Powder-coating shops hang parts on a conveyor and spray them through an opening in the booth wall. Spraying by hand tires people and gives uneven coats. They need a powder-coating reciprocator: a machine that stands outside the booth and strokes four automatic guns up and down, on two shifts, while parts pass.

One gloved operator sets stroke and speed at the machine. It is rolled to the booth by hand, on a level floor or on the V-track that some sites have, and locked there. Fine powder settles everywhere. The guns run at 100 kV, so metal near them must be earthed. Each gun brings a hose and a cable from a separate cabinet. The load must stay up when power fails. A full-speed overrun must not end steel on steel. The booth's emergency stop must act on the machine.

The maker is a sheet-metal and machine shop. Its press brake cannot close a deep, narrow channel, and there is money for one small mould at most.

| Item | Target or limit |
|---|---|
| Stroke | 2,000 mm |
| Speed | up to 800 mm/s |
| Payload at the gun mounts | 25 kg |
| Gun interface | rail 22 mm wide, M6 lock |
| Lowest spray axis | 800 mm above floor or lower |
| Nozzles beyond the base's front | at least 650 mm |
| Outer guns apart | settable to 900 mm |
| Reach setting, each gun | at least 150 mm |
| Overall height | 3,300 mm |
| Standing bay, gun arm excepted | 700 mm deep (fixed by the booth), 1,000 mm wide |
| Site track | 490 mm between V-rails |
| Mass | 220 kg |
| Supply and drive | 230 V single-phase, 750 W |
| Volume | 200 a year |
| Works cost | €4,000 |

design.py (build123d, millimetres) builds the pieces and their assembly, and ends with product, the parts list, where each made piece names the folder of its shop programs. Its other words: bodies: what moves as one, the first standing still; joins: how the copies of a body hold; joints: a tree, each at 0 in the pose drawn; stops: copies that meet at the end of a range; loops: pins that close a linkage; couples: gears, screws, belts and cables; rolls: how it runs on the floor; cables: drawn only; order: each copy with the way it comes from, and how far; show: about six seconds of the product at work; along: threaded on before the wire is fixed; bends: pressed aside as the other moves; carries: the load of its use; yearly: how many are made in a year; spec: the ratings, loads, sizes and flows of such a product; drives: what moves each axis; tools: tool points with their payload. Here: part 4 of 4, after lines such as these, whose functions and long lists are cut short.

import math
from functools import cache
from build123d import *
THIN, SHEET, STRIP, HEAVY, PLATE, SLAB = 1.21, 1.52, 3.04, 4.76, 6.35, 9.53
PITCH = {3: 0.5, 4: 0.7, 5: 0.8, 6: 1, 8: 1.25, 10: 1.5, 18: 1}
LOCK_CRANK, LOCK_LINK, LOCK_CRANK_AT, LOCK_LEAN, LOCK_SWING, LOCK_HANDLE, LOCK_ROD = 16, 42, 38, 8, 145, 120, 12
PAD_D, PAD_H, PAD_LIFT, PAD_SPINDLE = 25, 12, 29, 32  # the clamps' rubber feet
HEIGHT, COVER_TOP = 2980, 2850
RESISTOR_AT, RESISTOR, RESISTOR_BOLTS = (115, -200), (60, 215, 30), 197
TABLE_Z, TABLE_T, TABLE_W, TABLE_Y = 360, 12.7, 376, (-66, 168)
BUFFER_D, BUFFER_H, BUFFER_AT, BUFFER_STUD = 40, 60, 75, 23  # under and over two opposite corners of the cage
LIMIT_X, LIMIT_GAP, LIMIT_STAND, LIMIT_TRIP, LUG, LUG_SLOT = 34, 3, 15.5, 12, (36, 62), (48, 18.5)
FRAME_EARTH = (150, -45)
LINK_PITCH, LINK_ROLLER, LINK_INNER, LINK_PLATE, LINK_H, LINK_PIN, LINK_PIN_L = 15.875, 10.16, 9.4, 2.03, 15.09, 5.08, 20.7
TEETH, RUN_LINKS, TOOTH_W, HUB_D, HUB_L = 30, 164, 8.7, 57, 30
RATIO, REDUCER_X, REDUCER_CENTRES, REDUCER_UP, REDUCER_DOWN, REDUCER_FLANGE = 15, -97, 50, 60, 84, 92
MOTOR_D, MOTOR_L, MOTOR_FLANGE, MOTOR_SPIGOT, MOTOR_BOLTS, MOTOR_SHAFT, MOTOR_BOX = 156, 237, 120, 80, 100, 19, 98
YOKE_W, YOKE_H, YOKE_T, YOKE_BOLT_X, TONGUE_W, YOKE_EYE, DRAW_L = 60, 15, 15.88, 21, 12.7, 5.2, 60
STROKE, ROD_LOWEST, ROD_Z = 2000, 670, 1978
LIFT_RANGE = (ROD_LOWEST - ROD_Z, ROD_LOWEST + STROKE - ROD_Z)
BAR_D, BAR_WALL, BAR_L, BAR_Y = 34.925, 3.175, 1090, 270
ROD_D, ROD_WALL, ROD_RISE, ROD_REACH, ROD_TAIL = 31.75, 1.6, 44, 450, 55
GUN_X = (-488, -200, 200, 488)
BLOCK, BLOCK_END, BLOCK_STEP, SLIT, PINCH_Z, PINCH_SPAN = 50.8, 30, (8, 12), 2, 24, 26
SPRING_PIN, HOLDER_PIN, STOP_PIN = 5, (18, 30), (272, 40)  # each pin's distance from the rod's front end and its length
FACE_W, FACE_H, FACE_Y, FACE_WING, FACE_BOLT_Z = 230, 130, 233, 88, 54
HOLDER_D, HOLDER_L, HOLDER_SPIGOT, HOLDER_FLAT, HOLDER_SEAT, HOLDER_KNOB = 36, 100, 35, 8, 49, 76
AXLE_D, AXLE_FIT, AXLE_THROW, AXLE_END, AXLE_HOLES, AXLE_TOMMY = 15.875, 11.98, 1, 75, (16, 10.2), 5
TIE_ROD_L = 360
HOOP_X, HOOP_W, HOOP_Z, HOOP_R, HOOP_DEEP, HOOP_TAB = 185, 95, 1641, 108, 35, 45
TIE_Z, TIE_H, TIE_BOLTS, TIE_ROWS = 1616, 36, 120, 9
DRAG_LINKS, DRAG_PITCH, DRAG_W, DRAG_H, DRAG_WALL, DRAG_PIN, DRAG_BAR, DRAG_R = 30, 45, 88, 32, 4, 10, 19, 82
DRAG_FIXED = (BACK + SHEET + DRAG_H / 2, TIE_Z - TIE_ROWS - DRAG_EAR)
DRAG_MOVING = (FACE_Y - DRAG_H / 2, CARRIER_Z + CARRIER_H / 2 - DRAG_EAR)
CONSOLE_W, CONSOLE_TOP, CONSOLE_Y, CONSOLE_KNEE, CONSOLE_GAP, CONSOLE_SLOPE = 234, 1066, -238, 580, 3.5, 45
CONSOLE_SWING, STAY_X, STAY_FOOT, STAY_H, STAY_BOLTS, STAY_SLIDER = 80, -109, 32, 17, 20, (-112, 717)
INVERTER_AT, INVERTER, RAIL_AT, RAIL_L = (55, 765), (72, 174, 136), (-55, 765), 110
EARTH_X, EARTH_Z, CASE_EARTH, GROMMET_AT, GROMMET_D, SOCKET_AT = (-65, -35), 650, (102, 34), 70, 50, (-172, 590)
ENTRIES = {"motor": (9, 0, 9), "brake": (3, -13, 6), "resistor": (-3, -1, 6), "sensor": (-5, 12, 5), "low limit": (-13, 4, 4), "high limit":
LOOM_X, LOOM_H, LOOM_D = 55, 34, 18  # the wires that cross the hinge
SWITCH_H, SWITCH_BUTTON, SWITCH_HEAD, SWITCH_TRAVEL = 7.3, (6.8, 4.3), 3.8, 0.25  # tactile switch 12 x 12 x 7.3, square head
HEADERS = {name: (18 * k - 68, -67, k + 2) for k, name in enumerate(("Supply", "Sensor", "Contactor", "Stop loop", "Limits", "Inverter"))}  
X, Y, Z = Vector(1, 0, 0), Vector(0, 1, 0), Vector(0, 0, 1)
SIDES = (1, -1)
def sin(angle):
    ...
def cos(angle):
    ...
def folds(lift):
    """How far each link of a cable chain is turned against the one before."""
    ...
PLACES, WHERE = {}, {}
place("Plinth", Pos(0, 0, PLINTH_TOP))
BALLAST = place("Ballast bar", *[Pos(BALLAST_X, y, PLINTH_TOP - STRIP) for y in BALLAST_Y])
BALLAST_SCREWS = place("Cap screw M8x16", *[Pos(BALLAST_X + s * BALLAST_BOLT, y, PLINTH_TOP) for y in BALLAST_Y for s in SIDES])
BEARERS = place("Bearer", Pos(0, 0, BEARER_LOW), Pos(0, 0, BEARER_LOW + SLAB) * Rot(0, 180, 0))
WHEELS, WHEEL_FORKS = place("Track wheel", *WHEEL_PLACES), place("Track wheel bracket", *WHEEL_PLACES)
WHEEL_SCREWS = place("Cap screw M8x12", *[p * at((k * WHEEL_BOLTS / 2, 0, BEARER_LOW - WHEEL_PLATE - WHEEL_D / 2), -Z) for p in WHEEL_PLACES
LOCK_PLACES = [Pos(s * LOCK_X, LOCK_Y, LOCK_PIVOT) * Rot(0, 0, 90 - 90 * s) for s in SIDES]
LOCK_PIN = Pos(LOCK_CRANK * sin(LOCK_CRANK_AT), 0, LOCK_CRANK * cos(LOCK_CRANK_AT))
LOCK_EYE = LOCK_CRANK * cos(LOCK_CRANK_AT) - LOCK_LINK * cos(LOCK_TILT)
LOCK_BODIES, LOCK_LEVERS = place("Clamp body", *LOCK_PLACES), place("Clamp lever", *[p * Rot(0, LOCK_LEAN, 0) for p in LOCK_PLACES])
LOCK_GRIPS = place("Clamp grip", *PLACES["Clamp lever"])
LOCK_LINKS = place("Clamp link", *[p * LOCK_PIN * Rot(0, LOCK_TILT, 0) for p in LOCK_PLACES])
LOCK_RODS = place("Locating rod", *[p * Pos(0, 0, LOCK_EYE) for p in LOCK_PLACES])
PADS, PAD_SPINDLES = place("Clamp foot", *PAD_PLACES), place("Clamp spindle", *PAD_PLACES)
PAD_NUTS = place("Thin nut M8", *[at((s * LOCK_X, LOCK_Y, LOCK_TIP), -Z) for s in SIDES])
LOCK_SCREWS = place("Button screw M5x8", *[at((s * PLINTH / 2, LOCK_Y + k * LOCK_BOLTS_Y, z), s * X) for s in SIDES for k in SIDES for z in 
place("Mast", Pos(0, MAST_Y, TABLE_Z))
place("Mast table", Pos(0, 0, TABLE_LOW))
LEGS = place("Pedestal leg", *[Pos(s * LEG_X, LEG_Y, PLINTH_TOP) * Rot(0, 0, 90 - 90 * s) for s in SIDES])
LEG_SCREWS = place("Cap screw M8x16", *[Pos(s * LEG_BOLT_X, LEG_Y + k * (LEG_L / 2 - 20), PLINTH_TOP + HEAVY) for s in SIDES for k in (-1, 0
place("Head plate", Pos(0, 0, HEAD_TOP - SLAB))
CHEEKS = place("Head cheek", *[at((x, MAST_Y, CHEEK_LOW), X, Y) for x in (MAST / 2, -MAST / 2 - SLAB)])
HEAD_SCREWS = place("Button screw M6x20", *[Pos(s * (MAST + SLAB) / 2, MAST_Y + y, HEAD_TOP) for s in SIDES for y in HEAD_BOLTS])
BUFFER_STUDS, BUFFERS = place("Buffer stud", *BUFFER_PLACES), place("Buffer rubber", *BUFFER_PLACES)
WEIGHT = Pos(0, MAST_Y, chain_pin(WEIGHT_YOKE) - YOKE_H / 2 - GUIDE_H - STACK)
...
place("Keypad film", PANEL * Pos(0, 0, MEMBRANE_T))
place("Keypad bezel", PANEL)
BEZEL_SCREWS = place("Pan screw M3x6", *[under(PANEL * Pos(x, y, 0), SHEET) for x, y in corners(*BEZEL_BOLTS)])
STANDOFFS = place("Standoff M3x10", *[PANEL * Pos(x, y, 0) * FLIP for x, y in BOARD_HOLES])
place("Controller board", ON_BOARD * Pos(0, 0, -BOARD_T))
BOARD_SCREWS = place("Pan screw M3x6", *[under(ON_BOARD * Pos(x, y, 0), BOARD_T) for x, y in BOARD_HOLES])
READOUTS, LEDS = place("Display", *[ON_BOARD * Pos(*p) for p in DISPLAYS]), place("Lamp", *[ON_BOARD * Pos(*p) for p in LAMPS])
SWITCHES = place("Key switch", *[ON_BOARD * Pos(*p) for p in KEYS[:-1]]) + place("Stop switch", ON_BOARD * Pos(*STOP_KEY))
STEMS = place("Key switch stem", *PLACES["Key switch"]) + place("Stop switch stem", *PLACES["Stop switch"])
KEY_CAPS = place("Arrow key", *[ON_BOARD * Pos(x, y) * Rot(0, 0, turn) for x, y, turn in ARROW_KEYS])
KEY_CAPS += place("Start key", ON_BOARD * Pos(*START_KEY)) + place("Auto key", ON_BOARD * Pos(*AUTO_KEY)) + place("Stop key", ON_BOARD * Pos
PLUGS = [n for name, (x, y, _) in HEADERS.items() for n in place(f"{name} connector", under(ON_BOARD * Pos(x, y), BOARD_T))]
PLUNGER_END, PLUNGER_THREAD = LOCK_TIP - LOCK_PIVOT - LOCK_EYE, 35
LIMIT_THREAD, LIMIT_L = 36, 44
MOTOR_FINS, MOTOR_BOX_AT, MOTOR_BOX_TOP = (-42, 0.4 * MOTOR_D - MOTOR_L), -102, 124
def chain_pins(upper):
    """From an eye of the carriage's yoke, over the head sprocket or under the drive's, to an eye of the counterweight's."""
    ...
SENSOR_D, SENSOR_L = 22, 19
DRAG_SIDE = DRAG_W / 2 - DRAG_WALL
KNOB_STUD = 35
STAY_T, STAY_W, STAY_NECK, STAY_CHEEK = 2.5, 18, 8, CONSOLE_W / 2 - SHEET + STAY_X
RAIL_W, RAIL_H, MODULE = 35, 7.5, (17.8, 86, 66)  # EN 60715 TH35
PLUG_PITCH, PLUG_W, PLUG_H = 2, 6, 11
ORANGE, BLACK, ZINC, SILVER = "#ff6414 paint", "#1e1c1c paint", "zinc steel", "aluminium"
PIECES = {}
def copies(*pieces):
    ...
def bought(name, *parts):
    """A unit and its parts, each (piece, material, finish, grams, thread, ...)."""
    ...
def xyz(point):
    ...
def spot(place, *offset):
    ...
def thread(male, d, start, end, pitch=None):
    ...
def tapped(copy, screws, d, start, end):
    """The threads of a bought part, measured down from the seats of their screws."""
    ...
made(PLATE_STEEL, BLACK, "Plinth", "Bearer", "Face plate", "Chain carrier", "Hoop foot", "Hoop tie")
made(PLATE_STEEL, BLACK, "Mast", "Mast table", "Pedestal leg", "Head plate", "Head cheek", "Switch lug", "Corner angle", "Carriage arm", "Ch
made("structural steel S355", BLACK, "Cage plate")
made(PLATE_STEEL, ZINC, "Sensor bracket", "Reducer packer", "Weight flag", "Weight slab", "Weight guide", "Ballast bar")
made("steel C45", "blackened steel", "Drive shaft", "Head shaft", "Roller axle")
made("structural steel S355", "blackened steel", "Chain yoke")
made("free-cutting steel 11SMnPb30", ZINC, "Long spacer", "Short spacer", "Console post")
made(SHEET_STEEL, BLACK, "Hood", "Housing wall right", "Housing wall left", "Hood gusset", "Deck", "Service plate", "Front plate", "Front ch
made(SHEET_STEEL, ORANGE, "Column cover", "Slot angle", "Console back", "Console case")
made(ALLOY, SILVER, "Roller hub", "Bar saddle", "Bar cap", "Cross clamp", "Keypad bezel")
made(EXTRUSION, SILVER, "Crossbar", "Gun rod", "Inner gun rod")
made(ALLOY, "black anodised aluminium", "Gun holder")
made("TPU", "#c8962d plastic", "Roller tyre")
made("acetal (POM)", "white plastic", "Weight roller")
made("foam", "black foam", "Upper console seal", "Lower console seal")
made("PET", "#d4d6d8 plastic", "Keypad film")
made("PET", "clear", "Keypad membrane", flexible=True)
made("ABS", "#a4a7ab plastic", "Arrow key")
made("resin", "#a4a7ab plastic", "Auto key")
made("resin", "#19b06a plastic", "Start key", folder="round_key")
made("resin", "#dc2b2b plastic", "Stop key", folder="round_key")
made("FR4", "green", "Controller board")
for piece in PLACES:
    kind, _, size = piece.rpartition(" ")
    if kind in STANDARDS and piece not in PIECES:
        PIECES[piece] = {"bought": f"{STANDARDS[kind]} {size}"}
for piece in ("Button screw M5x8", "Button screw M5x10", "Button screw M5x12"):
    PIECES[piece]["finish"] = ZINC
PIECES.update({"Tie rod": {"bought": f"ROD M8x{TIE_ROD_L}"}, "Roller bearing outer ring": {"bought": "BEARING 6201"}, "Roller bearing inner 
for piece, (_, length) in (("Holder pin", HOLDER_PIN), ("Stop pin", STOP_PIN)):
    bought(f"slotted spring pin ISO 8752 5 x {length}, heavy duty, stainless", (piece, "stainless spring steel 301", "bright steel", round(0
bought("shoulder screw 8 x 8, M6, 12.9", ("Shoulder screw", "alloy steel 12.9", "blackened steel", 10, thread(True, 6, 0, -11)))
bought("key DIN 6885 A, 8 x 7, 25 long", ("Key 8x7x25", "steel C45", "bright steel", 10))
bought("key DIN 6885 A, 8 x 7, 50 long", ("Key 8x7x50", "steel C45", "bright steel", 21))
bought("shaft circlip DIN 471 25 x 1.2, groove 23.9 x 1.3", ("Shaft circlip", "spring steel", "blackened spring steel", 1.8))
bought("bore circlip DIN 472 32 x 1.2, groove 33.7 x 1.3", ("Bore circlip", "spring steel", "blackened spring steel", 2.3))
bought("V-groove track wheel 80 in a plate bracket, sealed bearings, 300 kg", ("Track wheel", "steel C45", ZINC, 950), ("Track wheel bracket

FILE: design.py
bought("push-pull toggle clamp, 30 mm stroke, 2 kN, side mounting",
       ("Clamp body", "cast steel", ZINC, 290, *tapped(LOCK_BODIES[0], LOCK_SCREWS[:4], 5, STRIP, STRIP + 5)), ("Clamp lever", "steel", ZINC, 55),
       ("Clamp grip", "PVC", "#e02828 plastic", 25), ("Clamp link", "steel", ZINC, 22), ("Locating rod", "steel C45", ZINC, 45, thread(False, 8, PLUNGER_END, PLUNGER_END + PLUNGER_THREAD)))
bought("rubber-tipped spindle M8 for toggle clamps, foot 25", ("Clamp foot", "rubber CR", "black rubber", 7), ("Clamp spindle", "steel", ZINC, 19, thread(True, 8, PAD_H, PAD_H + PAD_SPINDLE)))
bought("cellular polyurethane stop buffer 40 x 60, 60 J at 40 mm, M8 stud", ("Buffer stud", "steel", ZINC, 25, thread(True, 8, 0, -BUFFER_STUD)), ("Buffer rubber", "polyurethane foam", "black rubber", 40))
bought("inductive proximity switch M18, short, 8 mm, 24 V, PNP 200 mA, normally closed", ("Overtravel switch", "brass", "nickel", 45, thread(True, 18, -LIMIT_THREAD, 0)))
bought("thin panel nut M18x1, hexagon 24, 4 thick, brass", ("Switch nut", "brass", "nickel", 9, thread(False, 18, 0, 4)))
bought("worm reducer NMRV 050, 15:1, input 80 B14, hollow output 25", ("Reducer case", "aluminium", "#3a62a0 paint", 1900),
       ("Reducer worm", "case-hardening steel 16MnCr5", "steel", 450), ("Reducer wheel", "bronze on cast iron", "steel", 1150))
bought("three-phase induction motor, frame 80 B14, 0.75 kW, 1400 rpm, 230 V 3.4 A in delta, with an 8 N m spring brake and its fast rectifier",
       ("Motor housing", "aluminium", "#3a62a0 paint", 6200, *tapped("Motor housing-1", MOTOR_SCREWS, 6, 8, 20)),
       ("Motor brake", "steel", ZINC, 1500), ("Motor cowl", "mild steel", "black paint", 420), ("Motor rotor", "steel C45", "steel", 3110))
bought("sprocket 10A-1, 30 teeth, bore 25, keyway 8, hardened teeth", ("Sprocket", "steel C45", "blackened steel", 1460, *tapped(SPROCKETS[0], SPROCKET_SCREWS[:1], 6, -1, 11.5)))
CHAIN_PITCHES = [len(chain_pins(upper)) - 1 for upper in (True, False)]
bought("roller chain 10A-1, simplex, cut to {} and {} pitches, with four connecting links".format(*CHAIN_PITCHES), ("Roller chain", "steel", "blackened steel", 16 * sum(CHAIN_PITCHES)))
bought("braking resistor 100 ohm 300 W in an aluminium housing 215 x 60 x 30, with its lead", ("Braking resistor", "aluminium", SILVER, 680))
bought("pillow block ball bearing UCP205 for a 25 mm shaft", ("Pillow block", "cast iron", "green paint", 715),
       ("Pillow block ring", "bearing steel 100Cr6", "bright steel", 86, *tapped(PILLOW_RINGS[0], PILLOW_GRUBS[:1], 6, 0.7, 5)))
bought("five-turn contactless potentiometer 22 mm, 5 V, M10 bush", ("Potentiometer", "PBT", "blue plastic", 22, thread(True, 10, 0, 8, 0.75)),
       ("Potentiometer shaft", "stainless steel 303", "steel", 8), ("Potentiometer nut", "brass", "nickel", 1, thread(False, 10, 0, 2, 0.75)))
bought("beam coupling 19 x 26, bores 6", ("Sensor coupling", "aluminium", SILVER, 16, *tapped("Sensor coupling-1", COUPLING_GRUBS, 4, -0.5, 6)))
for side, (kind, lip) in [(side, profile) for side in ("right", "left") for profile in (("Slot", "end"), ("Channel", "side"))]:
    bought(f"clip-on edge seal for 1 to 2 mm sheet, steel core, flocked {lip} lip, cut for the {side} slot", (f"{kind} seal {side}", "rubber EPDM", "black rubber", 180))
bought("cable drag chain 25 x 72, pitch 45, radius 75", ("Cable chain link", "PA6-GF30", "#202020 plastic", 34), ("Cable chain fixed end", "PA6-GF30", "#202020 plastic", 22), ("Cable chain moving end", "PA6-GF30", "#202020 plastic", 22))
bought("domed tube plug for tube dia. 35 x 3", ("Crossbar plug", "polyethylene", "black plastic", 14))
bought("domed tube plug for tube dia. 32 x 1.6", ("Gun rod plug", "polyethylene", "black plastic", 11))
bought(f"knurled knob 16, M6x{KNOB_STUD} stud", ("Gun knob", "PA6 on steel", "black plastic", 14, thread(True, 6, 0, -KNOB_STUD)))
bought("automatic electrostatic powder gun, 100 kV", ("Gun body", "PA6", "#f7a62a plastic", 480), ("Gun nozzle", "acetal", "#3c3c36 plastic", 110),
       ("Gun mount", "PA6", "black plastic", 200, *tapped(GUNS[0][2], KNOBS[:1], 6, HOLDER_D / 2 + HOLDER_FLAT, KNOB_STUD + 1)), ("Gun tip", "PTFE", "white plastic", 10))
bought("steel hinge 75 x 50 with a 3.5 pin, one leaf to weld", ("Hinge fixed leaf", "mild steel", ORANGE, 32), ("Hinge moving leaf", "mild steel", ORANGE, 26))
bought("sliding lid stay 320 with an adjustable friction brake, 150 N", ("Stay foot", "steel", ZINC, 22), ("Stay arm", "steel", ZINC, 80),
       ("Stay slider", "steel", ZINC, 16, thread(False, 5, -STAY_CHEEK, STAY_CHEEK)))
bought("membrane cable entry plate for a 50 mm hole in a 3 mm panel, with strain relief", ("Cable entry", "rubber", "black rubber", 24))
bought("cable tie 3.6 on a self-adhesive stand-off mount", ("Cable tie", "PA6", "white plastic", 2))
bought("frequency inverter 0.75 kW, 230 V single-phase in, 4.2 A three-phase out, with a braking chopper, a brake relay and a fault output", ("Inverter", "PC-ABS V0", "dark grey plastic", 1100))
bought("DIN rail TH35 x 7.5", ("DIN rail", "galvanised steel", ZINC, 36))
bought("DIN rail fuse holder with slow fuse 10 x 38, 10 A, 250 V", ("Fuse holder", "PA6 V0", "white plastic", 65))
bought("DIN rail contactor, 2 poles, 25 A 250 V, coil 24 V 2 W", ("Contactor", "PA6 V0", "light grey plastic", 130))
bought("DIN rail power supply 230 V to 24 V 15 W, with its own fuse", ("Power supply", "PC V0", "dark grey plastic", 80))
bought("DIN rail neutral terminal block, 4 ways, 2.5 mm2", ("Neutral terminal", "PA6 V0", "blue plastic", 30))
bought("crimped ring tag M5 for two wires of 1.5 mm2", ("Earth tag", "copper, tinned", "tin", 0.9))
bought("crimped ring tag M6 for a wire of 2.5 mm2", ("Saddle tag", "copper, tinned", "tin", 1.1))
bought("circular mains inlet WS20, 3 pins, 250 V 16 A", ("Mains socket", "zinc alloy", "nickel", 15, thread(True, 20, 0, 13, 1)), ("Mains socket insert", "phenolic", "black plastic", 5),
       ("Mains socket nut", "brass", "nickel", 2.4, thread(False, 20, 0, 2, 1)))
bought("three-digit seven-segment LED display 0.39 in, green, common cathode, surface mount", ("Display", "PBT", "#27400f plastic", 3))
bought("LED 5 mm on a surface-mount spacer, red, 2 V 10 mA", ("Lamp", "epoxy", "#b03030 plastic", 0.3))
for piece, contact in (("Key switch", "open"), ("Stop switch", "closed")):
    bought(f"tactile switch 12 x 12 x 7.3, surface mount, square head, 24 V 50 mA, 2.6 N, normally {contact}", (piece, "PA6", "black plastic", 0.85), (piece + " stem", "acetal", "grey plastic", 0.12))
for name, (_, _, ways) in HEADERS.items():
    bought(f"keyed wire-to-board connector, {ways} ways, 2 mm pitch, 2 A, with its plug", (f"{name} connector", "PA6", "white plastic", 0.2 * ways))
for piece in ("Shaft circlip", "Bore circlip", "Cable entry"):
    PIECES[piece]["flexible"] = True

# ---------------------------------------------------------------- Bodies and joints
BODIES, JOINTS = {"frame": ["Plinth-1"]}, []


def joint(name, kind, on, members, point, axis, span=None, **more):
    BODIES[name] = members
    JOINTS.append({"name": name, "type": kind, "on": on, "moves": name, "at": xyz(point), "axis": xyz(axis), **({"range": [round(v, 2) for v in span]} if span else {}), **more})


def axis_of(copy):
    return WHERE[copy].z_axis.direction


def pair(names, k):
    return names[2 * k:2 * k + 2]


CARRIAGE = ANGLES + END_PLATES + ARMS + ANCHORS + LONG_SPACERS + SHORT_SPACERS + INNER_RINGS + AXLES + AXLE_NUTS + YOKES[:2] + DRAW_BOLTS + JAM_NUTS
CARRIAGE += FACE_SCREWS + SADDLE_BACK_SCREWS + BAR_SCREWS + BAR_PLUGS + DRAG_ENDS + DRAG_END_SCREWS + copies("Cage flag", "Face plate", "Chain carrier", "Saddle tag", "Bar saddle", "Bar cap", "Crossbar", "Dowel 10x50")
joint("lift", "slide", "frame", CARRIAGE, CAGE.position, Z, LIFT_RANGE)
joint("counterweight", "slide", "frame", WEIGHTS + GUIDES + GUIDE_PINS + TIE_RODS + TIE_NUTS + YOKES[2:] + ["Weight flag-1"], WEIGHT.position, Z, (-LIFT_RANGE[1], -LIFT_RANGE[0]))
joint("drive shaft", "hinge", "frame", [SPROCKETS[0], SPROCKET_KEYS[0], SPROCKET_SCREWS[0], *COUPLING_GRUBS, *copies("Drive shaft", "Key 8x7x50", "Shaft circlip", "Reducer wheel", "Sensor coupling", "Potentiometer shaft")], DRIVE_AXLE.position, X)
joint("head shaft", "hinge", "frame", [SPROCKETS[1], SPROCKET_KEYS[1], SPROCKET_SCREWS[1], "Head shaft-1", *PILLOW_RINGS, *PILLOW_GRUBS], HEAD_AXLE.position, X)
joint("motor", "hinge", "frame", ["Motor rotor-1", "Reducer worm-1"], MOTOR_HOME.position, Y)
DEGREES_PER_MM = 360 / (TEETH * LINK_PITCH)
COUPLES = [{"follows": "drive shaft", "drive": "lift", "ratio": DEGREES_PER_MM, "between": [SPROCKETS[0], YOKES[1]], "belt": "Roller chain-1"},
           {"follows": "head shaft", "drive": "drive shaft", "ratio": 1, "between": SPROCKETS[::-1], "belt": "Roller chain-1"},
           {"follows": "counterweight", "drive": "lift", "ratio": -1, "between": [YOKES[2], YOKES[0]], "belt": "Roller chain-1"},
           {"follows": "motor", "drive": "drive shaft", "ratio": RATIO, "between": ["Reducer worm-1", "Reducer wheel-1"], "unit": True}]
for k, hub in enumerate(HUBS):
    joint(f"roller {k + 1}", "hinge", "lift", [hub, *pair(TYRES, k), *pair(OUTER_RINGS, k), *pair(CIRCLIPS, k)], WHERE[hub].position, axis_of(hub))
for k, roller in enumerate(GUIDE_ROLLERS):
    joint(f"weight roller {k + 1}", "hinge", "counterweight", [roller], WHERE[roller].position, axis_of(roller))
for k, wheel in enumerate(WHEELS):
    joint(f"wheel {k + 1}", "hinge", "frame", [wheel], WHERE[wheel].position, X)

STOPS, LOOPS = [], []
for k, (side, home) in enumerate(zip(("right", "left"), LOCK_PLACES)):
    axis, lever = home.y_axis.direction, f"{side} lever"
    joint(lever, "hinge", "frame", [LOCK_LEVERS[k], LOCK_GRIPS[k]], home.position, axis, (0, LOCK_SWING), holds_by=[LOCK_LEVERS[k], LOCK_BODIES[k]])
    joint(f"{side} link", "hinge", lever, [LOCK_LINKS[k]], (home * LOCK_PIN).position, axis)
    joint(f"{side} locating rod", "slide", "frame", [LOCK_RODS[k], PADS[k], PAD_SPINDLES[k], PAD_NUTS[k]], spot(home, 0, 0, LOCK_EYE), -Z, (0, LOCK_EYE + LOCK_CRANK + LOCK_LINK))
    LOOPS.append({"between": [f"{side} link", f"{side} locating rod"], "at": xyz(spot(home, 0, 0, LOCK_EYE)), "axis": xyz(axis)})
    STOPS += [{"joint": lever, "at": angle, "between": [LOCK_LEVERS[k], LOCK_BODIES[k]]} for angle in (0, LOCK_SWING)]

GUN_ROOM = [-BAR_L / 2 - BLOCK / 2, *GUN_X, BAR_L / 2 + BLOCK / 2]
for k, x in enumerate(GUN_X):
    low, high = GUN_ROOM[k] + BLOCK - x, GUN_ROOM[k + 2] - BLOCK - x
    inmost = FACE_W / 2 + ROD_D / 2 + 1 - abs(x)
    joint(f"gun {k + 1} across", "slide", "lift", [BLOCKS[k], *PINCH_SCREWS[k]], WHERE[BLOCKS[k]].position, X, (max(low, inmost), high) if x > 0 else (low, min(high, -inmost)), holds_by=[BLOCKS[k], "Crossbar-1"])
    stop = STOP_PINS[k - 1:k] if 0 < k < 3 else []
    joint(f"gun {k + 1} reach", "slide", f"gun {k + 1} across", [RODS[k], ROD_PLUGS[k], HOLDERS[k], HOLDER_PINS[k], KNOBS[k], *stop, *GUNS[k]], (x, BAR_Y, ROD_Z), Y,
          (BLOCK / 2 - ROD_REACH + (STOP_PIN[0] + SPRING_PIN / 2 if stop else 0), ROD_TAIL - BLOCK / 2), holds_by=[BLOCKS[k], RODS[k]])
    STOPS += [{"joint": f"gun {k + 1} reach", "at": end, "between": [piece, BLOCKS[k]]} for end, piece in zip(JOINTS[-1]["range"], ((stop or [HOLDERS[k]])[0], ROD_PLUGS[k]))]

DRAG_FOLD = 35  # as far as two links fold
for k, (turn, links) in enumerate(zip(folds(0), zip(*DRAG))):
    joint(f"cable chain {k + 1}", "hinge", f"cable chain {k}" if k else "frame", list(links), (HOOP_X, *DRAG_PINS[k]), X, (-turn - 1, DRAG_FOLD - turn), limp=True)
LOOPS.append({"between": [f"cable chain {DRAG_LINKS}", "lift"], "at": xyz((HOOP_X, *DRAG_MOVING)), "axis": xyz(X)})

# The console's case, freed by its two screws, is drawn open against the brake of its stay
CASE_SCREW_TURNS = 14
CASE = HINGE_LEAVES + SOCKET + STAY_SCREW + BEZEL_SCREWS + STANDOFFS + BOARD_SCREWS + READOUTS + LEDS + SWITCHES + PLUGS + [STAY[2], GEAR_STUDS[-1], GEAR_NUTS[-1], TAGS[2], LOOM_TIES[0]]
CASE += copies("Console case", "Mains socket nut", "Keypad film", "Keypad membrane", "Keypad bezel", "Controller board")
joint("console", "hinge", "frame", CASE, HINGE.position, X, (0, CONSOLE_SWING), holds_by=[STAY[2], STAY[1]], after={f"case screw {k + 1}": 360 * CASE_SCREW_TURNS for k in range(2)})
joint("stay", "hinge", "frame", [STAY[1]], STAY_PIVOT, X)
LOOPS.append({"between": ["stay", "console"], "at": xyz(STAY_PIN), "axis": xyz(X), "type": "slot", "along": xyz((STAY_PIN - STAY_PIVOT).normalized())})
STOPS += [{"joint": "console", "at": 0, "between": ["Console case-1", POSTS[0]]}, {"joint": "console", "at": CONSOLE_SWING, "between": [STAY[2], STAY[1]]}]
for k, screw in enumerate(CASE_SCREWS):
    joint(f"case screw {k + 1}", "screw", "frame", [screw], WHERE[screw].position, -Y, (0, 360 * CASE_SCREW_TURNS), pitch=PITCH[5], comes_out=True)
for k, (cap, stem) in enumerate(zip(KEY_CAPS, STEMS)):
    joint(f"key {k + 1}", "slide", "console", [cap, stem], WHERE[stem].position, -axis_of(stem), (0, SWITCH_TRAVEL), holds_by=[stem, SWITCHES[k]])

# Every screw in a tapped hole is set with thread locker, save those of the covers and the clamps that are set by hand; no join says so
WELDMENTS = {"Plinth-1": BEARERS, "Mast table-1": ["Mast-1", *LEGS, *LUGS], "Mast-1": CHEEKS, END_PLATES[0]: ["Cage flag-1"], "Hood-1": WALLS, "Column cover-1": SLOT_ANGLES, "Console case-1": HINGE_LEAVES}
JOINS = [[one, other, "weld"] for one, others in WELDMENTS.items() for other in others]
JOINS += [[wall, gusset, "weld"] for wall, gusset in zip(WALLS, GUSSETS)] + [[plate, angle, "weld"] for plate in END_PLATES for angle in ANGLES]
JOINS += [[angle, piece, "weld"] for angle, arm in zip(ANGLES, ARMS) for piece in (arm, *ANCHORS)] + [[arm, anchor, "weld"] for arm in ARMS for anchor in ANCHORS]
for k, floor in enumerate(HOOP_FLOORS):
    JOINS += [[cheek, piece, "weld"] for cheek in pair(HOOP_CHEEKS, k) for piece in (floor, *HOOP_STRAPS[3 * k:3 * k + 3])]
JOINS += [[tyre, HUBS[k // 2], "glue"] for k, tyre in enumerate(TYRES)] + [[seal, edge, "clamp"] for seal, edge in zip(SEALS, [*SLOT_ANGLES, "Front channel-1", "Front channel-1"])]
JOINS += [["Keypad membrane-1", "Keypad film-1", "glue"]] + [[rubber, stud, "glue"] for rubber, stud in zip(BUFFERS, BUFFER_STUDS)]
JOINS += [[piece, "Console case-1", "glue"] for piece in ("Keypad membrane-1", LOOM_TIES[0])] + [[piece, "Console back-1", "glue"] for piece in CONSOLE_SEALS + LOOM_TIES[1:]]
JOINS += [[ring, HUBS[k // 2], "press"] for k, ring in enumerate(OUTER_RINGS)] + [[nut, WALLS[WHERE[nut].position.X < 0], "press"] for nut in WALL_NUTS]
for sheet, fasteners in (("Plinth-1", PLINTH_NUTS), ("Hood-1", HOOD_NUTS), ("Column cover-1", COVER_NUTS + COVER_STUDS), ("Front channel-1", CHANNEL_NUTS), ("Console back-1", GEAR_STUDS[:-1]), ("Console case-1", STANDOFFS + GEAR_STUDS[-1:]), ("Crossbar-1", BAR_PLUGS)):
    JOINS += [[fastener, sheet, "press"] for fastener in fasteners]
JOINS += [[plug, rod, "press"] for plug, rod in zip(ROD_PLUGS, RODS)] + [[module, "DIN rail-1", "snap"] for module in MODULES] + [["Cable entry-1", "Hood-1", "snap"]]
JOINS += [[holder, rod, "glue"] for holder, rod in zip(HOLDERS, RODS)] + [[a, b, "press"] for a, b in zip(KEY_CAPS + HOLDER_PINS * 2 + STOP_PINS, STEMS + HOLDERS + RODS + RODS[1:3])]
JOINS += [["Crossbar-1", half, "clamp"] for half in ("Bar saddle-1", "Bar cap-1")] + [[part, "Controller board-1", "solder"] for part in READOUTS + LEDS + SWITCHES + PLUGS]


# ---------------------------------------------------------------- Order of assembly
def put(names, way=Z, travel=60):
    return [{"put": names if isinstance(names, list) else [names], "from": xyz(way), "travel": travel}]


def along(names, travel=60, back=False):
    """Each goes in along its own axis; those that point the same way share a step."""
    ways = {}
    for name in names:
        ways.setdefault(tuple(xyz(axis_of(name) * (-1 if back else 1))), []).append(name)
    return [step for way, same in ways.items() for step in put(same, way, travel)]


def unit(name, steps, way=Z, travel=60, path=None):
    """Built aside, then put in as one."""
    return [{"group": name, "steps": steps}, {"put": ["@" + name], "path": [xyz(move) for move in path]} if path else put("@" + name, way, travel)[0]]


def round_corner(names, length, way):
    """Each comes from the side, and then goes in along its own axis."""
    return [{"put": [name], "path": [xyz(axis_of(name) * length), xyz(way(WHERE[name].position))]} for name in names]


def one_by_one(names, way=Z, travel=60):
    return [step for name in names for step in put(name, way, travel)]


def roller_steps(k):
    out, away, steps = axis_of(HUBS[k]), WHERE[HUBS[k]].position - CAGE.position, put(HUBS[k])
    for s, end in zip(SIDES, (2 * k, 2 * k + 1)):
        steps += put(TYRES[end], out * s) + put([OUTER_RINGS[end], INNER_RINGS[end]], out * s) + put(CIRCLIPS[end], out * s)
        steps += put(LONG_SPACERS[k], -out, 100) if s > 0 else []
    away = Vector(away.X, away.Y, 0).normalized()
    return unit(f"roller {k + 1}", steps + put(SHORT_SPACERS[k], -out, 20), away) + put(AXLES[k], out, 2 * AXLE_END) + put(AXLE_NUTS[k], -out, 20)


def shaft_steps(k, shaft):
    return put(shaft) + put(SPROCKET_KEYS[k], Y) + put(SPROCKETS[k], X, 90) + put(SPROCKET_SCREWS[k], Y, 80)


base = put("Plinth-1") + along(PLINTH_NUTS, 10) + put(BEARERS, -Z, 120) + put(WHEELS + WHEEL_FORKS, -Z, 120) + along(WHEEL_SCREWS)
for k, s in enumerate(SIDES):
    base += [{"put": [part[k] for part in (LOCK_BODIES, LOCK_LEVERS, LOCK_GRIPS, LOCK_LINKS, LOCK_RODS)], "path": [[0, 0, -64], [-11 * s, 0, 0], [0, 0, -180]]}]
    base += unit(f"foot {k + 1}", put([PADS[k], PAD_SPINDLES[k]]) + put(PAD_NUTS[k]), -Z)
base += put(BALLAST, -Z, 120) + along(BALLAST_SCREWS) + along(LOCK_SCREWS) + put("Braking resistor-1") + along(RESISTOR_SCREWS)
weight = one_by_one(WEIGHTS) + put(GUIDES[0]) + put(GUIDES[1], -Z) + along(GUIDE_ROLLERS) + along(GUIDE_PINS) + put("Weight flag-1", -Z)
weight += put(YOKES[2]) + put(TIE_RODS, -Z, TIE_ROD_L) + along(TIE_NUTS)
cage = put(END_PLATES[0]) + put(ANGLES) + put(END_PLATES[1]) + put("Cage flag-1", -Z) + put(ARMS, Y) + put(ANCHORS, Y, 120) + [step for k in range(4) for step in roller_steps(k)]
for k, s in enumerate(SIDES):
    cage += round_corner(pair(DRAW_BOLTS, k), DRAW_L + 2, lambda p: Y * 60) + put(pair(JAM_NUTS, k), s * Z, DRAW_L) + put(YOKES[k], s * Z, 30)
head = put("Head plate-1") + put(BUFFER_STUDS[2:] + BUFFERS[2:], -Z)
head_shaft = shaft_steps(1, "Head shaft-1") + [step for k, s in enumerate(SIDES) for step in put([PILLOWS[k], PILLOW_RINGS[k]], s * X)] + along(PILLOW_GRUBS)
gear = put(REDUCER) + put(MOTOR, -Y) + round_corner(MOTOR_SCREWS, 19, lambda p: X * 2 * (p.X - REDUCER_X)) + unit("drive shaft", shaft_steps(0, "Drive shaft-1") + put("Key 8x7x50-1", Y), X, 160) + put("Shaft circlip-1", -X) + put(PACKERS)
gear += [step for nut in REDUCER_NUTS + SENSOR_NUTS for step in put(nut, X * math.copysign(1, WHERE[nut].position.X - REDUCER_X), 20)]
sensor = put("Sensor bracket-1") + put(SENSOR, -X) + put("Potentiometer nut-1", X, 30)
column = put("Mast-1") + put(CHEEKS) + put("Mast table-1", -Z) + put(LEGS + LUGS[1:], -Z) + put(LUGS[0]) + put(BUFFER_STUDS[:2] + BUFFERS[:2]) + put(TAGS[3]) + along(EARTH_SCREW)
column += unit("counterweight", weight, Z, 1900) + along(LIMITS, 30, back=True) + round_corner(LIMIT_NUTS, 26, lambda p: Z * math.copysign(250, p.Z - TABLE_Z))
column += unit("gearmotor", gear, -Z, 250) + along(REDUCER_SCREWS) + put("Sensor coupling-1", -X) + unit("sensor", sensor, -X, 120) + along(SENSOR_SCREWS) + along(COUPLING_GRUBS, 15)
column += unit("carriage", cage, Z, 1200) + [step for k in range(4, 8) for step in roller_steps(k)]  # the side rollers wouldn't pass the cheeks
column += unit("head", head, Z, 100) + along(HEAD_SCREWS, 20) + unit("head shaft", head_shaft, Z, 120) + put(PILLOW_WASHERS) + along(PILLOW_SCREWS)
# Both lengths are linked to the counterweight's yoke on the bench, trail after it into the mast, and are linked to the carriage last; the order lays them in at once
column += [{"put": ["Roller chain-1"], "in_place": "threaded"}]
housing = put("Hood-1") + along(HOOD_NUTS)
for wall, s in zip(WALLS, SIDES):
    housing += unit(wall, put(wall) + round_corner([nut for nut in WALL_NUTS if WHERE[nut].position.X * s > 0], 5, lambda p: -s * X * 180), Y, 100)
housing += put(GUSSETS, Y, 20)
cover = put("Column cover-1") + along(COVER_NUTS, 10) + along(COVER_STUDS, 20, back=True) + put(SLOT_ANGLES, Y) + put(SEALS[0], -X, 15) + put(SEALS[1], X, 15)
cover += along(TAGS[5:], 20) + along(BOND_NUT, 20)
channel = put("Front channel-1") + along(CHANNEL_NUTS, 10) + put(SEALS[2:], -Y, 20)
covers = unit("housing", housing, Z, HEIGHT)
for k, s in enumerate(SIDES):  # one screw by the service window, one down past the deck's ledge
    covers += [{"put": [screw], "path": [xyz(move) for move in path]} for screw, path in zip(pair(HOUSING_SCREWS, k), ([Z * 150, X * 60 * s], [Z * 40, X * -30 * s, Z * 300]))]
covers += unit("cover", cover, path=[Z * 260, -Y * 320]) + along(COVER_SCREWS) + unit("channel", channel, Y, 120) + along(CHANNEL_SCREWS) + put("Top cap-1", Z, 160) + along(CAP_SCREWS, 20)
covers += put(DECKS[0], X, 180) + put(DECKS[1], -X, 180) + along(DECK_SCREWS) + put("Front plate-1", Y) + along(FRONT_SCREWS + TAB_SCREWS) + along(SERVICE_PLATES) + along(SERVICE_SCREWS)
back = put("Console back-1") + along(GEAR_STUDS[:-1], 20, back=True) + put(["Inverter-1", "DIN rail-1", *TAGS[:2]], -Y) + put(STAY, HOOD.z_axis.direction, 20) + along(GEAR_NUTS[:-1], 20) + put(MODULES, -Y) + along(CONSOLE_SEALS + LOOM_TIES[1:], 10)
FACING = PANEL.z_axis.direction
board = put("Controller board-1") + put(READOUTS + LEDS, FACING) + put(SWITCHES + STEMS, FACING) + put(KEY_CAPS, FACING) + put(PLUGS, -FACING)
case = put("Console case-1") + put(STANDOFFS, FACING, 20) + put(HINGE_FEET + HINGE_LEAVES, -HOOD.y_axis.direction) + put("Keypad membrane-1", FACING) + put("Keypad film-1", FACING) + put("Keypad bezel-1", FACING) + along(BEZEL_SCREWS, 15)
case += along(GEAR_STUDS[-1:], 20, back=True) + along([TAGS[2], LOOM_TIES[0]], 20) + along(GEAR_NUTS[-1:], 20)
case += put(SOCKET, -X) + put("Mains socket nut-1", X) + unit("board", board, -FACING, 30) + along(BOARD_SCREWS, 15)
console = unit("console back", back, -Y, 200) + put(TAGS[4], -Y) + put(POSTS + BACK_NUTS, -Y) + along(["Cable entry-1"], 20) + unit("console case", case, -Y, 300) + along(CASE_SCREWS + HINGE_SCREWS + STAY_SCREW, 20)
hoops = put("Hoop tie-1", -Y) + along(TIE_SCREWS) + put(HOOP_FEET[0], X) + put(HOOP_FEET[1], -X) + along(FOOT_SCREWS)
for k, s in enumerate(SIDES):
    hoops += unit(f"hoop {k + 1}", put(HOOP_FLOORS[k]) + put(HOOP_CHEEKS[2 * k], X) + put(HOOP_STRAPS[3 * k:3 * k + 3], -X, 120) + put(HOOP_CHEEKS[2 * k + 1], -X), s * X, 120)
hoops += along(HOOP_TOP_SCREWS + HOOP_LOW_SCREWS, 12) + put(DRAG_STARTS, Y) + along(DRAG_START_SCREWS)
carrier = unit("face plate", put("Face plate-1") + put("Bar saddle-1", Y) + put("Saddle tag-1", -Y) + along(SADDLE_BACK_SCREWS), Y, 120) + put("Chain carrier-1", Y) + along(FACE_SCREWS) + put(DRAG_ENDS, -Y) + along(DRAG_END_SCREWS)
# Each cable chain comes ready made and snaps on its end links; the order sets its links one by one
carrier += [{"put": list(links), "in_place": "opened"} for links in zip(*DRAG)] + put("Crossbar-1", Y) + put("Dowel 10x50-1", Y) + put("Bar cap-1", Y) + along(BAR_SCREWS)
for k in (1, 0, 2, 3):
    carrier += put(BLOCKS[k], X * math.copysign(1, GUN_X[k]), BAR_L / 2 + BLOCK - abs(GUN_X[k]))
carrier += along(BAR_PLUGS) + put(RODS, Y, 120) + put(ROD_PLUGS, -Y) + along([s for screws in PINCH_SCREWS for s in screws]) + put(HOLDERS, Y)
carrier += along(HOLDER_PINS + STOP_PINS, 45) + put([part for gun in GUNS for part in gun]) + along(KNOBS)
ORDER = base + unit("column", column, Z, 60) + along(LEG_SCREWS) + covers + console + hoops + carrier


def stroke(*turning_points):
    """The lift in steps, with the cable chains' links following."""
    moves, rest = [], folds(0)
    for start, end in zip(turning_points, turning_points[1:]):
        steps = round(abs(end - start) / 100)
        for k in range(1, steps + 1):
            lift = start + (end - start) * k / steps
            links = {f"cable chain {n + 1}": round(turn - rest[n], 2) for n, turn in enumerate(folds(lift)) if n not in (0, DRAG_LINKS // 2)}
            moves.append({"move": {"lift": round(lift, 1), **links}, "seconds": 0.125, "steady": True})
    return moves


SHOW = [{"move": {"roll": 200}, "seconds": 1}, {"move": {"right lever": LOCK_SWING, "left lever": LOCK_SWING}, "seconds": 0.8}, *stroke(0, LIFT_RANGE[1], LIFT_RANGE[0], 0)]


# ---------------------------------------------------------------- Wiring
def cable(d, colour, *points, bodies=None):
    """Leaves and arrives along its first and last stretch."""
    points = [Vector(p) for p in points]
    ways = [(b - a).normalized() for a, b in zip(points, points[1:])]
    ways = [ways[0], ways[0], *[(a + b).normalized() for a, b in zip(ways[1:-2], ways[2:-1])], ways[-1], ways[-1]]
    return {"d": d, "finish": f"{colour} rubber", "through": [[body, xyz(p), xyz(way)] for body, p, way in zip(bodies or ["frame"] * len(points), points, ways)]}


def terminal(piece, x, y, z, lead=12):
    """A terminal on the upper or lower face of the switchgear, and the wire's straight start from it."""
    return [spot(WHERE[piece + "-1"], x, y + math.copysign(run, y), z) for run in (0, lead)]


def above(piece, z, lead=12):
    return terminal(piece, 0, MODULE[1] / 2, z, lead)


def below(piece, z, lead=12):
    return terminal(piece, 0, -MODULE[1] / 2, z, lead)


def inverter(x, z, lead=15):
    return terminal("Inverter", x, -INVERTER[1] / 2, z, lead)[::-1]


def inlet(k):
    return [spot(SOCKET_HOME * Rot(0, 0, -120 * k), 5, 0, z) for z in (-13.5, -25)]


def header(name, x=0):
    return [spot(WHERE[PLUGS[list(HEADERS).index(name)]], x, 0, PLUG_H + run) for run in (0, 12)]

def entry(name):
    return [spot(HOOD, ENTRIES[name][0], ENTRIES[name][1] - GROMMET_AT, z) for z in (22, -20)]


def tag(k):
    return [spot(WHERE[(TAGS + ["Saddle tag-1"])[k]], 0, y, 2.45) for y in (-17.5, -26)]


def gland(z):
    return [spot(MOTOR_HOME, MOTOR_BOX / 2 + run, 97, MOTOR_BOX_AT + z) for run in (50, 16)]


def switch(k):
    return [spot(WHERE[LIMITS[k]], 0, 0, -LIMIT_L - run) for run in (4, 0)]


def over_hinge(k, d, colour, on_case, on_frame):
    """One of nine wires that sag along the console's hinge from tie to tie, where opening the case does little more than twist them."""
    y, z = [(LOOM_D - d - 0.1) / 2 * f(160 * k) for f in (cos, sin)]
    ties = [spot(WHERE[tie], 0, -y, LOOM_H + z) for tie in LOOM_TIES]
    wire = cable(d, colour, *on_case, *ties, spot(LOOM, y - LOOM_X - 24, 26 + y, 20 + z), *on_frame, bodies=["console"] * (len(on_case) + 1) + ["frame"] * (len(on_frame) + 2))
    for point, tie in zip(wire["through"][len(on_case):], LOOM_TIES):
        point[2] = xyz(WHERE[tie].x_axis.direction)
    return wire


def from_board(k, name, x=0):
    """From a plug, down the case's rear face and round its knee."""
    start, across = header(name, x), 96 - 5.5 * k
    return [*start, ((start[0].X + across) / 2, -205, 880), (across, CONSOLE_Y + 12, 800), (across, CONSOLE_Y + 12, 640), spot(LOOM, across - 4, -12, 42)]


BOND_X = DRAG_SIDE - DRAG_WALL - 3 - HOOP_X
# Rails
#   230 V, 10 A: inlet, fuse, contactor, inverter; neutral by its terminal block
#   earth: inlet, a stud on the case, a stud on the back plate, inverter, motor; from the plate's second stud to the mast table and to the cover; from a stud on the cover
#     through the left cable chain to the bar's saddle. Saddle, bar, clamps and rods are bare metal, and a spring pin bonds each gun holder to its rod
#   230 V three-phase, 3.4 A (5.1 A peak): inverter to the motor, shielded 4 x 1.5 mm2 with its earth core
#   390 V, 3.9 A in pulses: the inverter's chopper to the braking resistor, 2 x 1.5 mm2 and earth
#   230 V, 0.2 A: from the inverter's input terminals, through its brake relay, to the brake's rectifier; the brake closes when the contactor drops
#   24 V, 0.63 A: power supply, fed from the fuse, to the board's J1; on the board a step-down converter makes 5 V, 0.4 A
# Loads and inputs
#   stop circuit: J4, whose wire link gives way to the booth's emergency stop, then the red key, then a relay that the green key sets and that holds itself; the processor only reads it
#   contactor's coil, 24 V 85 mA: J3, fed by that relay and switched by the processor
#   overtravel switches: J5, fed by that relay; each feeds the optocoupler of its own direction, so that it stops that way and the carriage can be driven off it
#   potentiometer: J2, 5 V, output and 0 V; inverter's up, down and speed inputs and its fault output: J6
#   the guns' hoses and cables belong to their own cabinet
CABLES = [
    over_hinge(6, 2.8, "brown", [*inlet(0), spot(LOOM, 74, 2, 22)], [(-45, -140, 660), *below("Fuse holder", 30)[::-1]]),
    over_hinge(7, 2.8, "blue", [*inlet(1), spot(LOOM, 74, 8, 24)], [(-84, -140, 650), *below("Neutral terminal", 20)[::-1]]),
    cable(2.8, "green", *inlet(2), spot(LOOM, 85, -4, 42), spot(LOOM, 98, -26, 46), *tag(2)[::-1], bodies=["console"] * 6),
    over_hinge(8, 2.8, "green", [*tag(2), spot(LOOM, 88, -18, 42)], [(-72, -130, 615), (-66, -88, 608), *tag(0)[::-1]]),
    cable(2.8, "green", *tag(0), (-50, -92, 612), (10, -118, 640), *inverter(-25, 60)),
    cable(2.8, "green", *tag(1), (-28, -90, 610), (-2, -112, 612), *entry("earth"), (30, -105, 480), (130, -115, 400), (FRAME_EARTH[0], -95, 366), *tag(3)[::-1]),
    cable(2.8, "green", *tag(1), (-20, -84, 612), (20, -80, 625), *tag(4)[::-1]),
    cable(2.8, "brown", *above("Fuse holder", 38), *above("Contactor", 38)[::-1]),
    cable(2.2, "brown", *above("Fuse holder", 16, 20), *above("Power supply", 16, 20)[::-1]),
    cable(2.2, "blue", *above("Neutral terminal", 28), *above("Power supply", 28)[::-1]),
    cable(2.8, "brown", *below("Contactor", 38), (-20, -150, 660), (12, -150, 648), *inverter(-25, 80)),
    cable(2.8, "blue", *below("Neutral terminal", 38), (-40, -165, 655), (12, -168, 646), *inverter(-25, 96)),
    over_hinge(0, 3.6, "red", from_board(0, "Supply"), [(-70, -150, 660), *below("Power supply", 42)[::-1]]),
    over_hinge(5, 3.6, "grey", from_board(5, "Contactor"), [(-56, -135, 665), *below("Contactor", 20)[::-1]]),
    cable(1.4, "red", *header("Stop loop", -4), *header("Stop loop", 4)[::-1], bodies=["console"] * 4),
    over_hinge(2, 5, "grey", from_board(2, "Inverter"), [(-50, -190, 630), (10, -196, 636), *inverter(-25, 122)]),
    cable(9, "black", *inverter(10, 95, 20)[::-1], (42, -160, 618), *entry("motor"), (4, -92, 470), *gland(0)),
    cable(6, "black", *inverter(10, 120, 20)[::-1], (40, -180, 605), *entry("brake"), (2, -108, 470), *gland(-30)),
    cable(6, "white", *inverter(10, 70, 20)[::-1], (34, -142, 630), *entry("resistor"), (20, -125, 470), (95, -70, 330), (RESISTOR_AT[0], -50, 180),
          *[spot(WHERE["Braking resistor-1"], 0, RESISTOR_BOLTS / 2 - 11 + run, 18) for run in (25, 0)]),
    over_hinge(1, 5, "grey", from_board(1, "Sensor"), [(-42, -165, 622), *entry("sensor"), (-30, -92, 470), (-185, -90, 345), (-204, 0, 325), (-203, 85, 320),
                                                      *[spot(SENSOR_HOME, 0, SENSOR_D / 2 + run, -SENSOR_L / 2) for run in (20, 5)]]),
    over_hinge(3, 4, "black", from_board(3, "Limits", -3), [(-48, -168, 612), *entry("low limit"), (-5, -95, 470), (45, -95, 350), (58, -55, 322), (62, 130, 322), (LIMIT_X, 178, 324),
                                                           (LIMIT_X, 195, 345), (LIMIT_X, 195, 364), *switch(0)]),
    over_hinge(4, 4, "black", from_board(4, "Limits", 3), [(-48, -174, 604), *entry("high limit"), (-18, -102, 470), (-20, -100, 370), (-10, -78, 325), *switch(1)]),
    cable(3, "green", *tag(5), (BOND_X, DRAG_FIXED[0], TIE_Z + 5), *[spot(WHERE[link], BOND_X + HOOP_X, DRAG_PITCH / 2, 0) for link in DRAG[1]],
          *[(x, DRAG_MOVING[0], DRAG_MOVING[1] + z) for x, z in ((BOND_X, 30), (BOND_X + 12, 52), (BOND_X + 24, 32), (-105, 12), (-45, 14))], *tag(6)[::-1],
          bodies=["frame"] * 3 + [f"cable chain {k + 1}" for k in range(DRAG_LINKS)] + ["lift"] * 7),
]

product = {
    "name": "Powder-coating reciprocator, 2 m stroke",
    "yearly": 200,
    "pieces": PIECES,
    "bodies": BODIES,
    "joins": JOINS,
    "joints": JOINTS,
    "stops": STOPS,
    "loops": LOOPS,
    "couples": COUPLES,
    # It runs on a level floor or on a track, which belongs to the site and is left out. With 25 kg at the top of the stroke it tips at 10.5 degrees, or at a push of 340 N 1.5 m up; bare at 16 degrees
    "rolls": {"along": [0, 1, 0], "wheels": [[f"wheel {k + 1}", wheel] for k, wheel in enumerate(WHEELS)]},
    "bends": [[seal, ARMS[k % 2]] for k, seal in enumerate(SEALS)],
    # 5.1 N m x 15 x 0.8 on a 76 mm pitch radius, up to 741 mm/s; 740 N at 800 mm/s and 54 Hz; the inverter gives 150% for a minute
    # The worm doesn't lock itself, so a brake, which holds 1,580 N, keeps the payload up without power
    "drives": [{"joint": "lift", "by": ["Motor housing-1", "Motor rotor-1"], "rated": 800, "peak": 1200, "speed": 800, "brake": True}],
    "tools": [{"on": "Crossbar-1", "at": [0, BAR_Y + ROD_REACH, ROD_Z], "payload_kg": 25}],
    "carries": [{"on": HOLDERS, "newtons": 245}],
    "cables": CABLES,
    "order": ORDER,
    "show": SHOW,
    "spec": {"size": [None, None, HEIGHT], "grams": 211600, "volts": 230, "watts": 750},
}
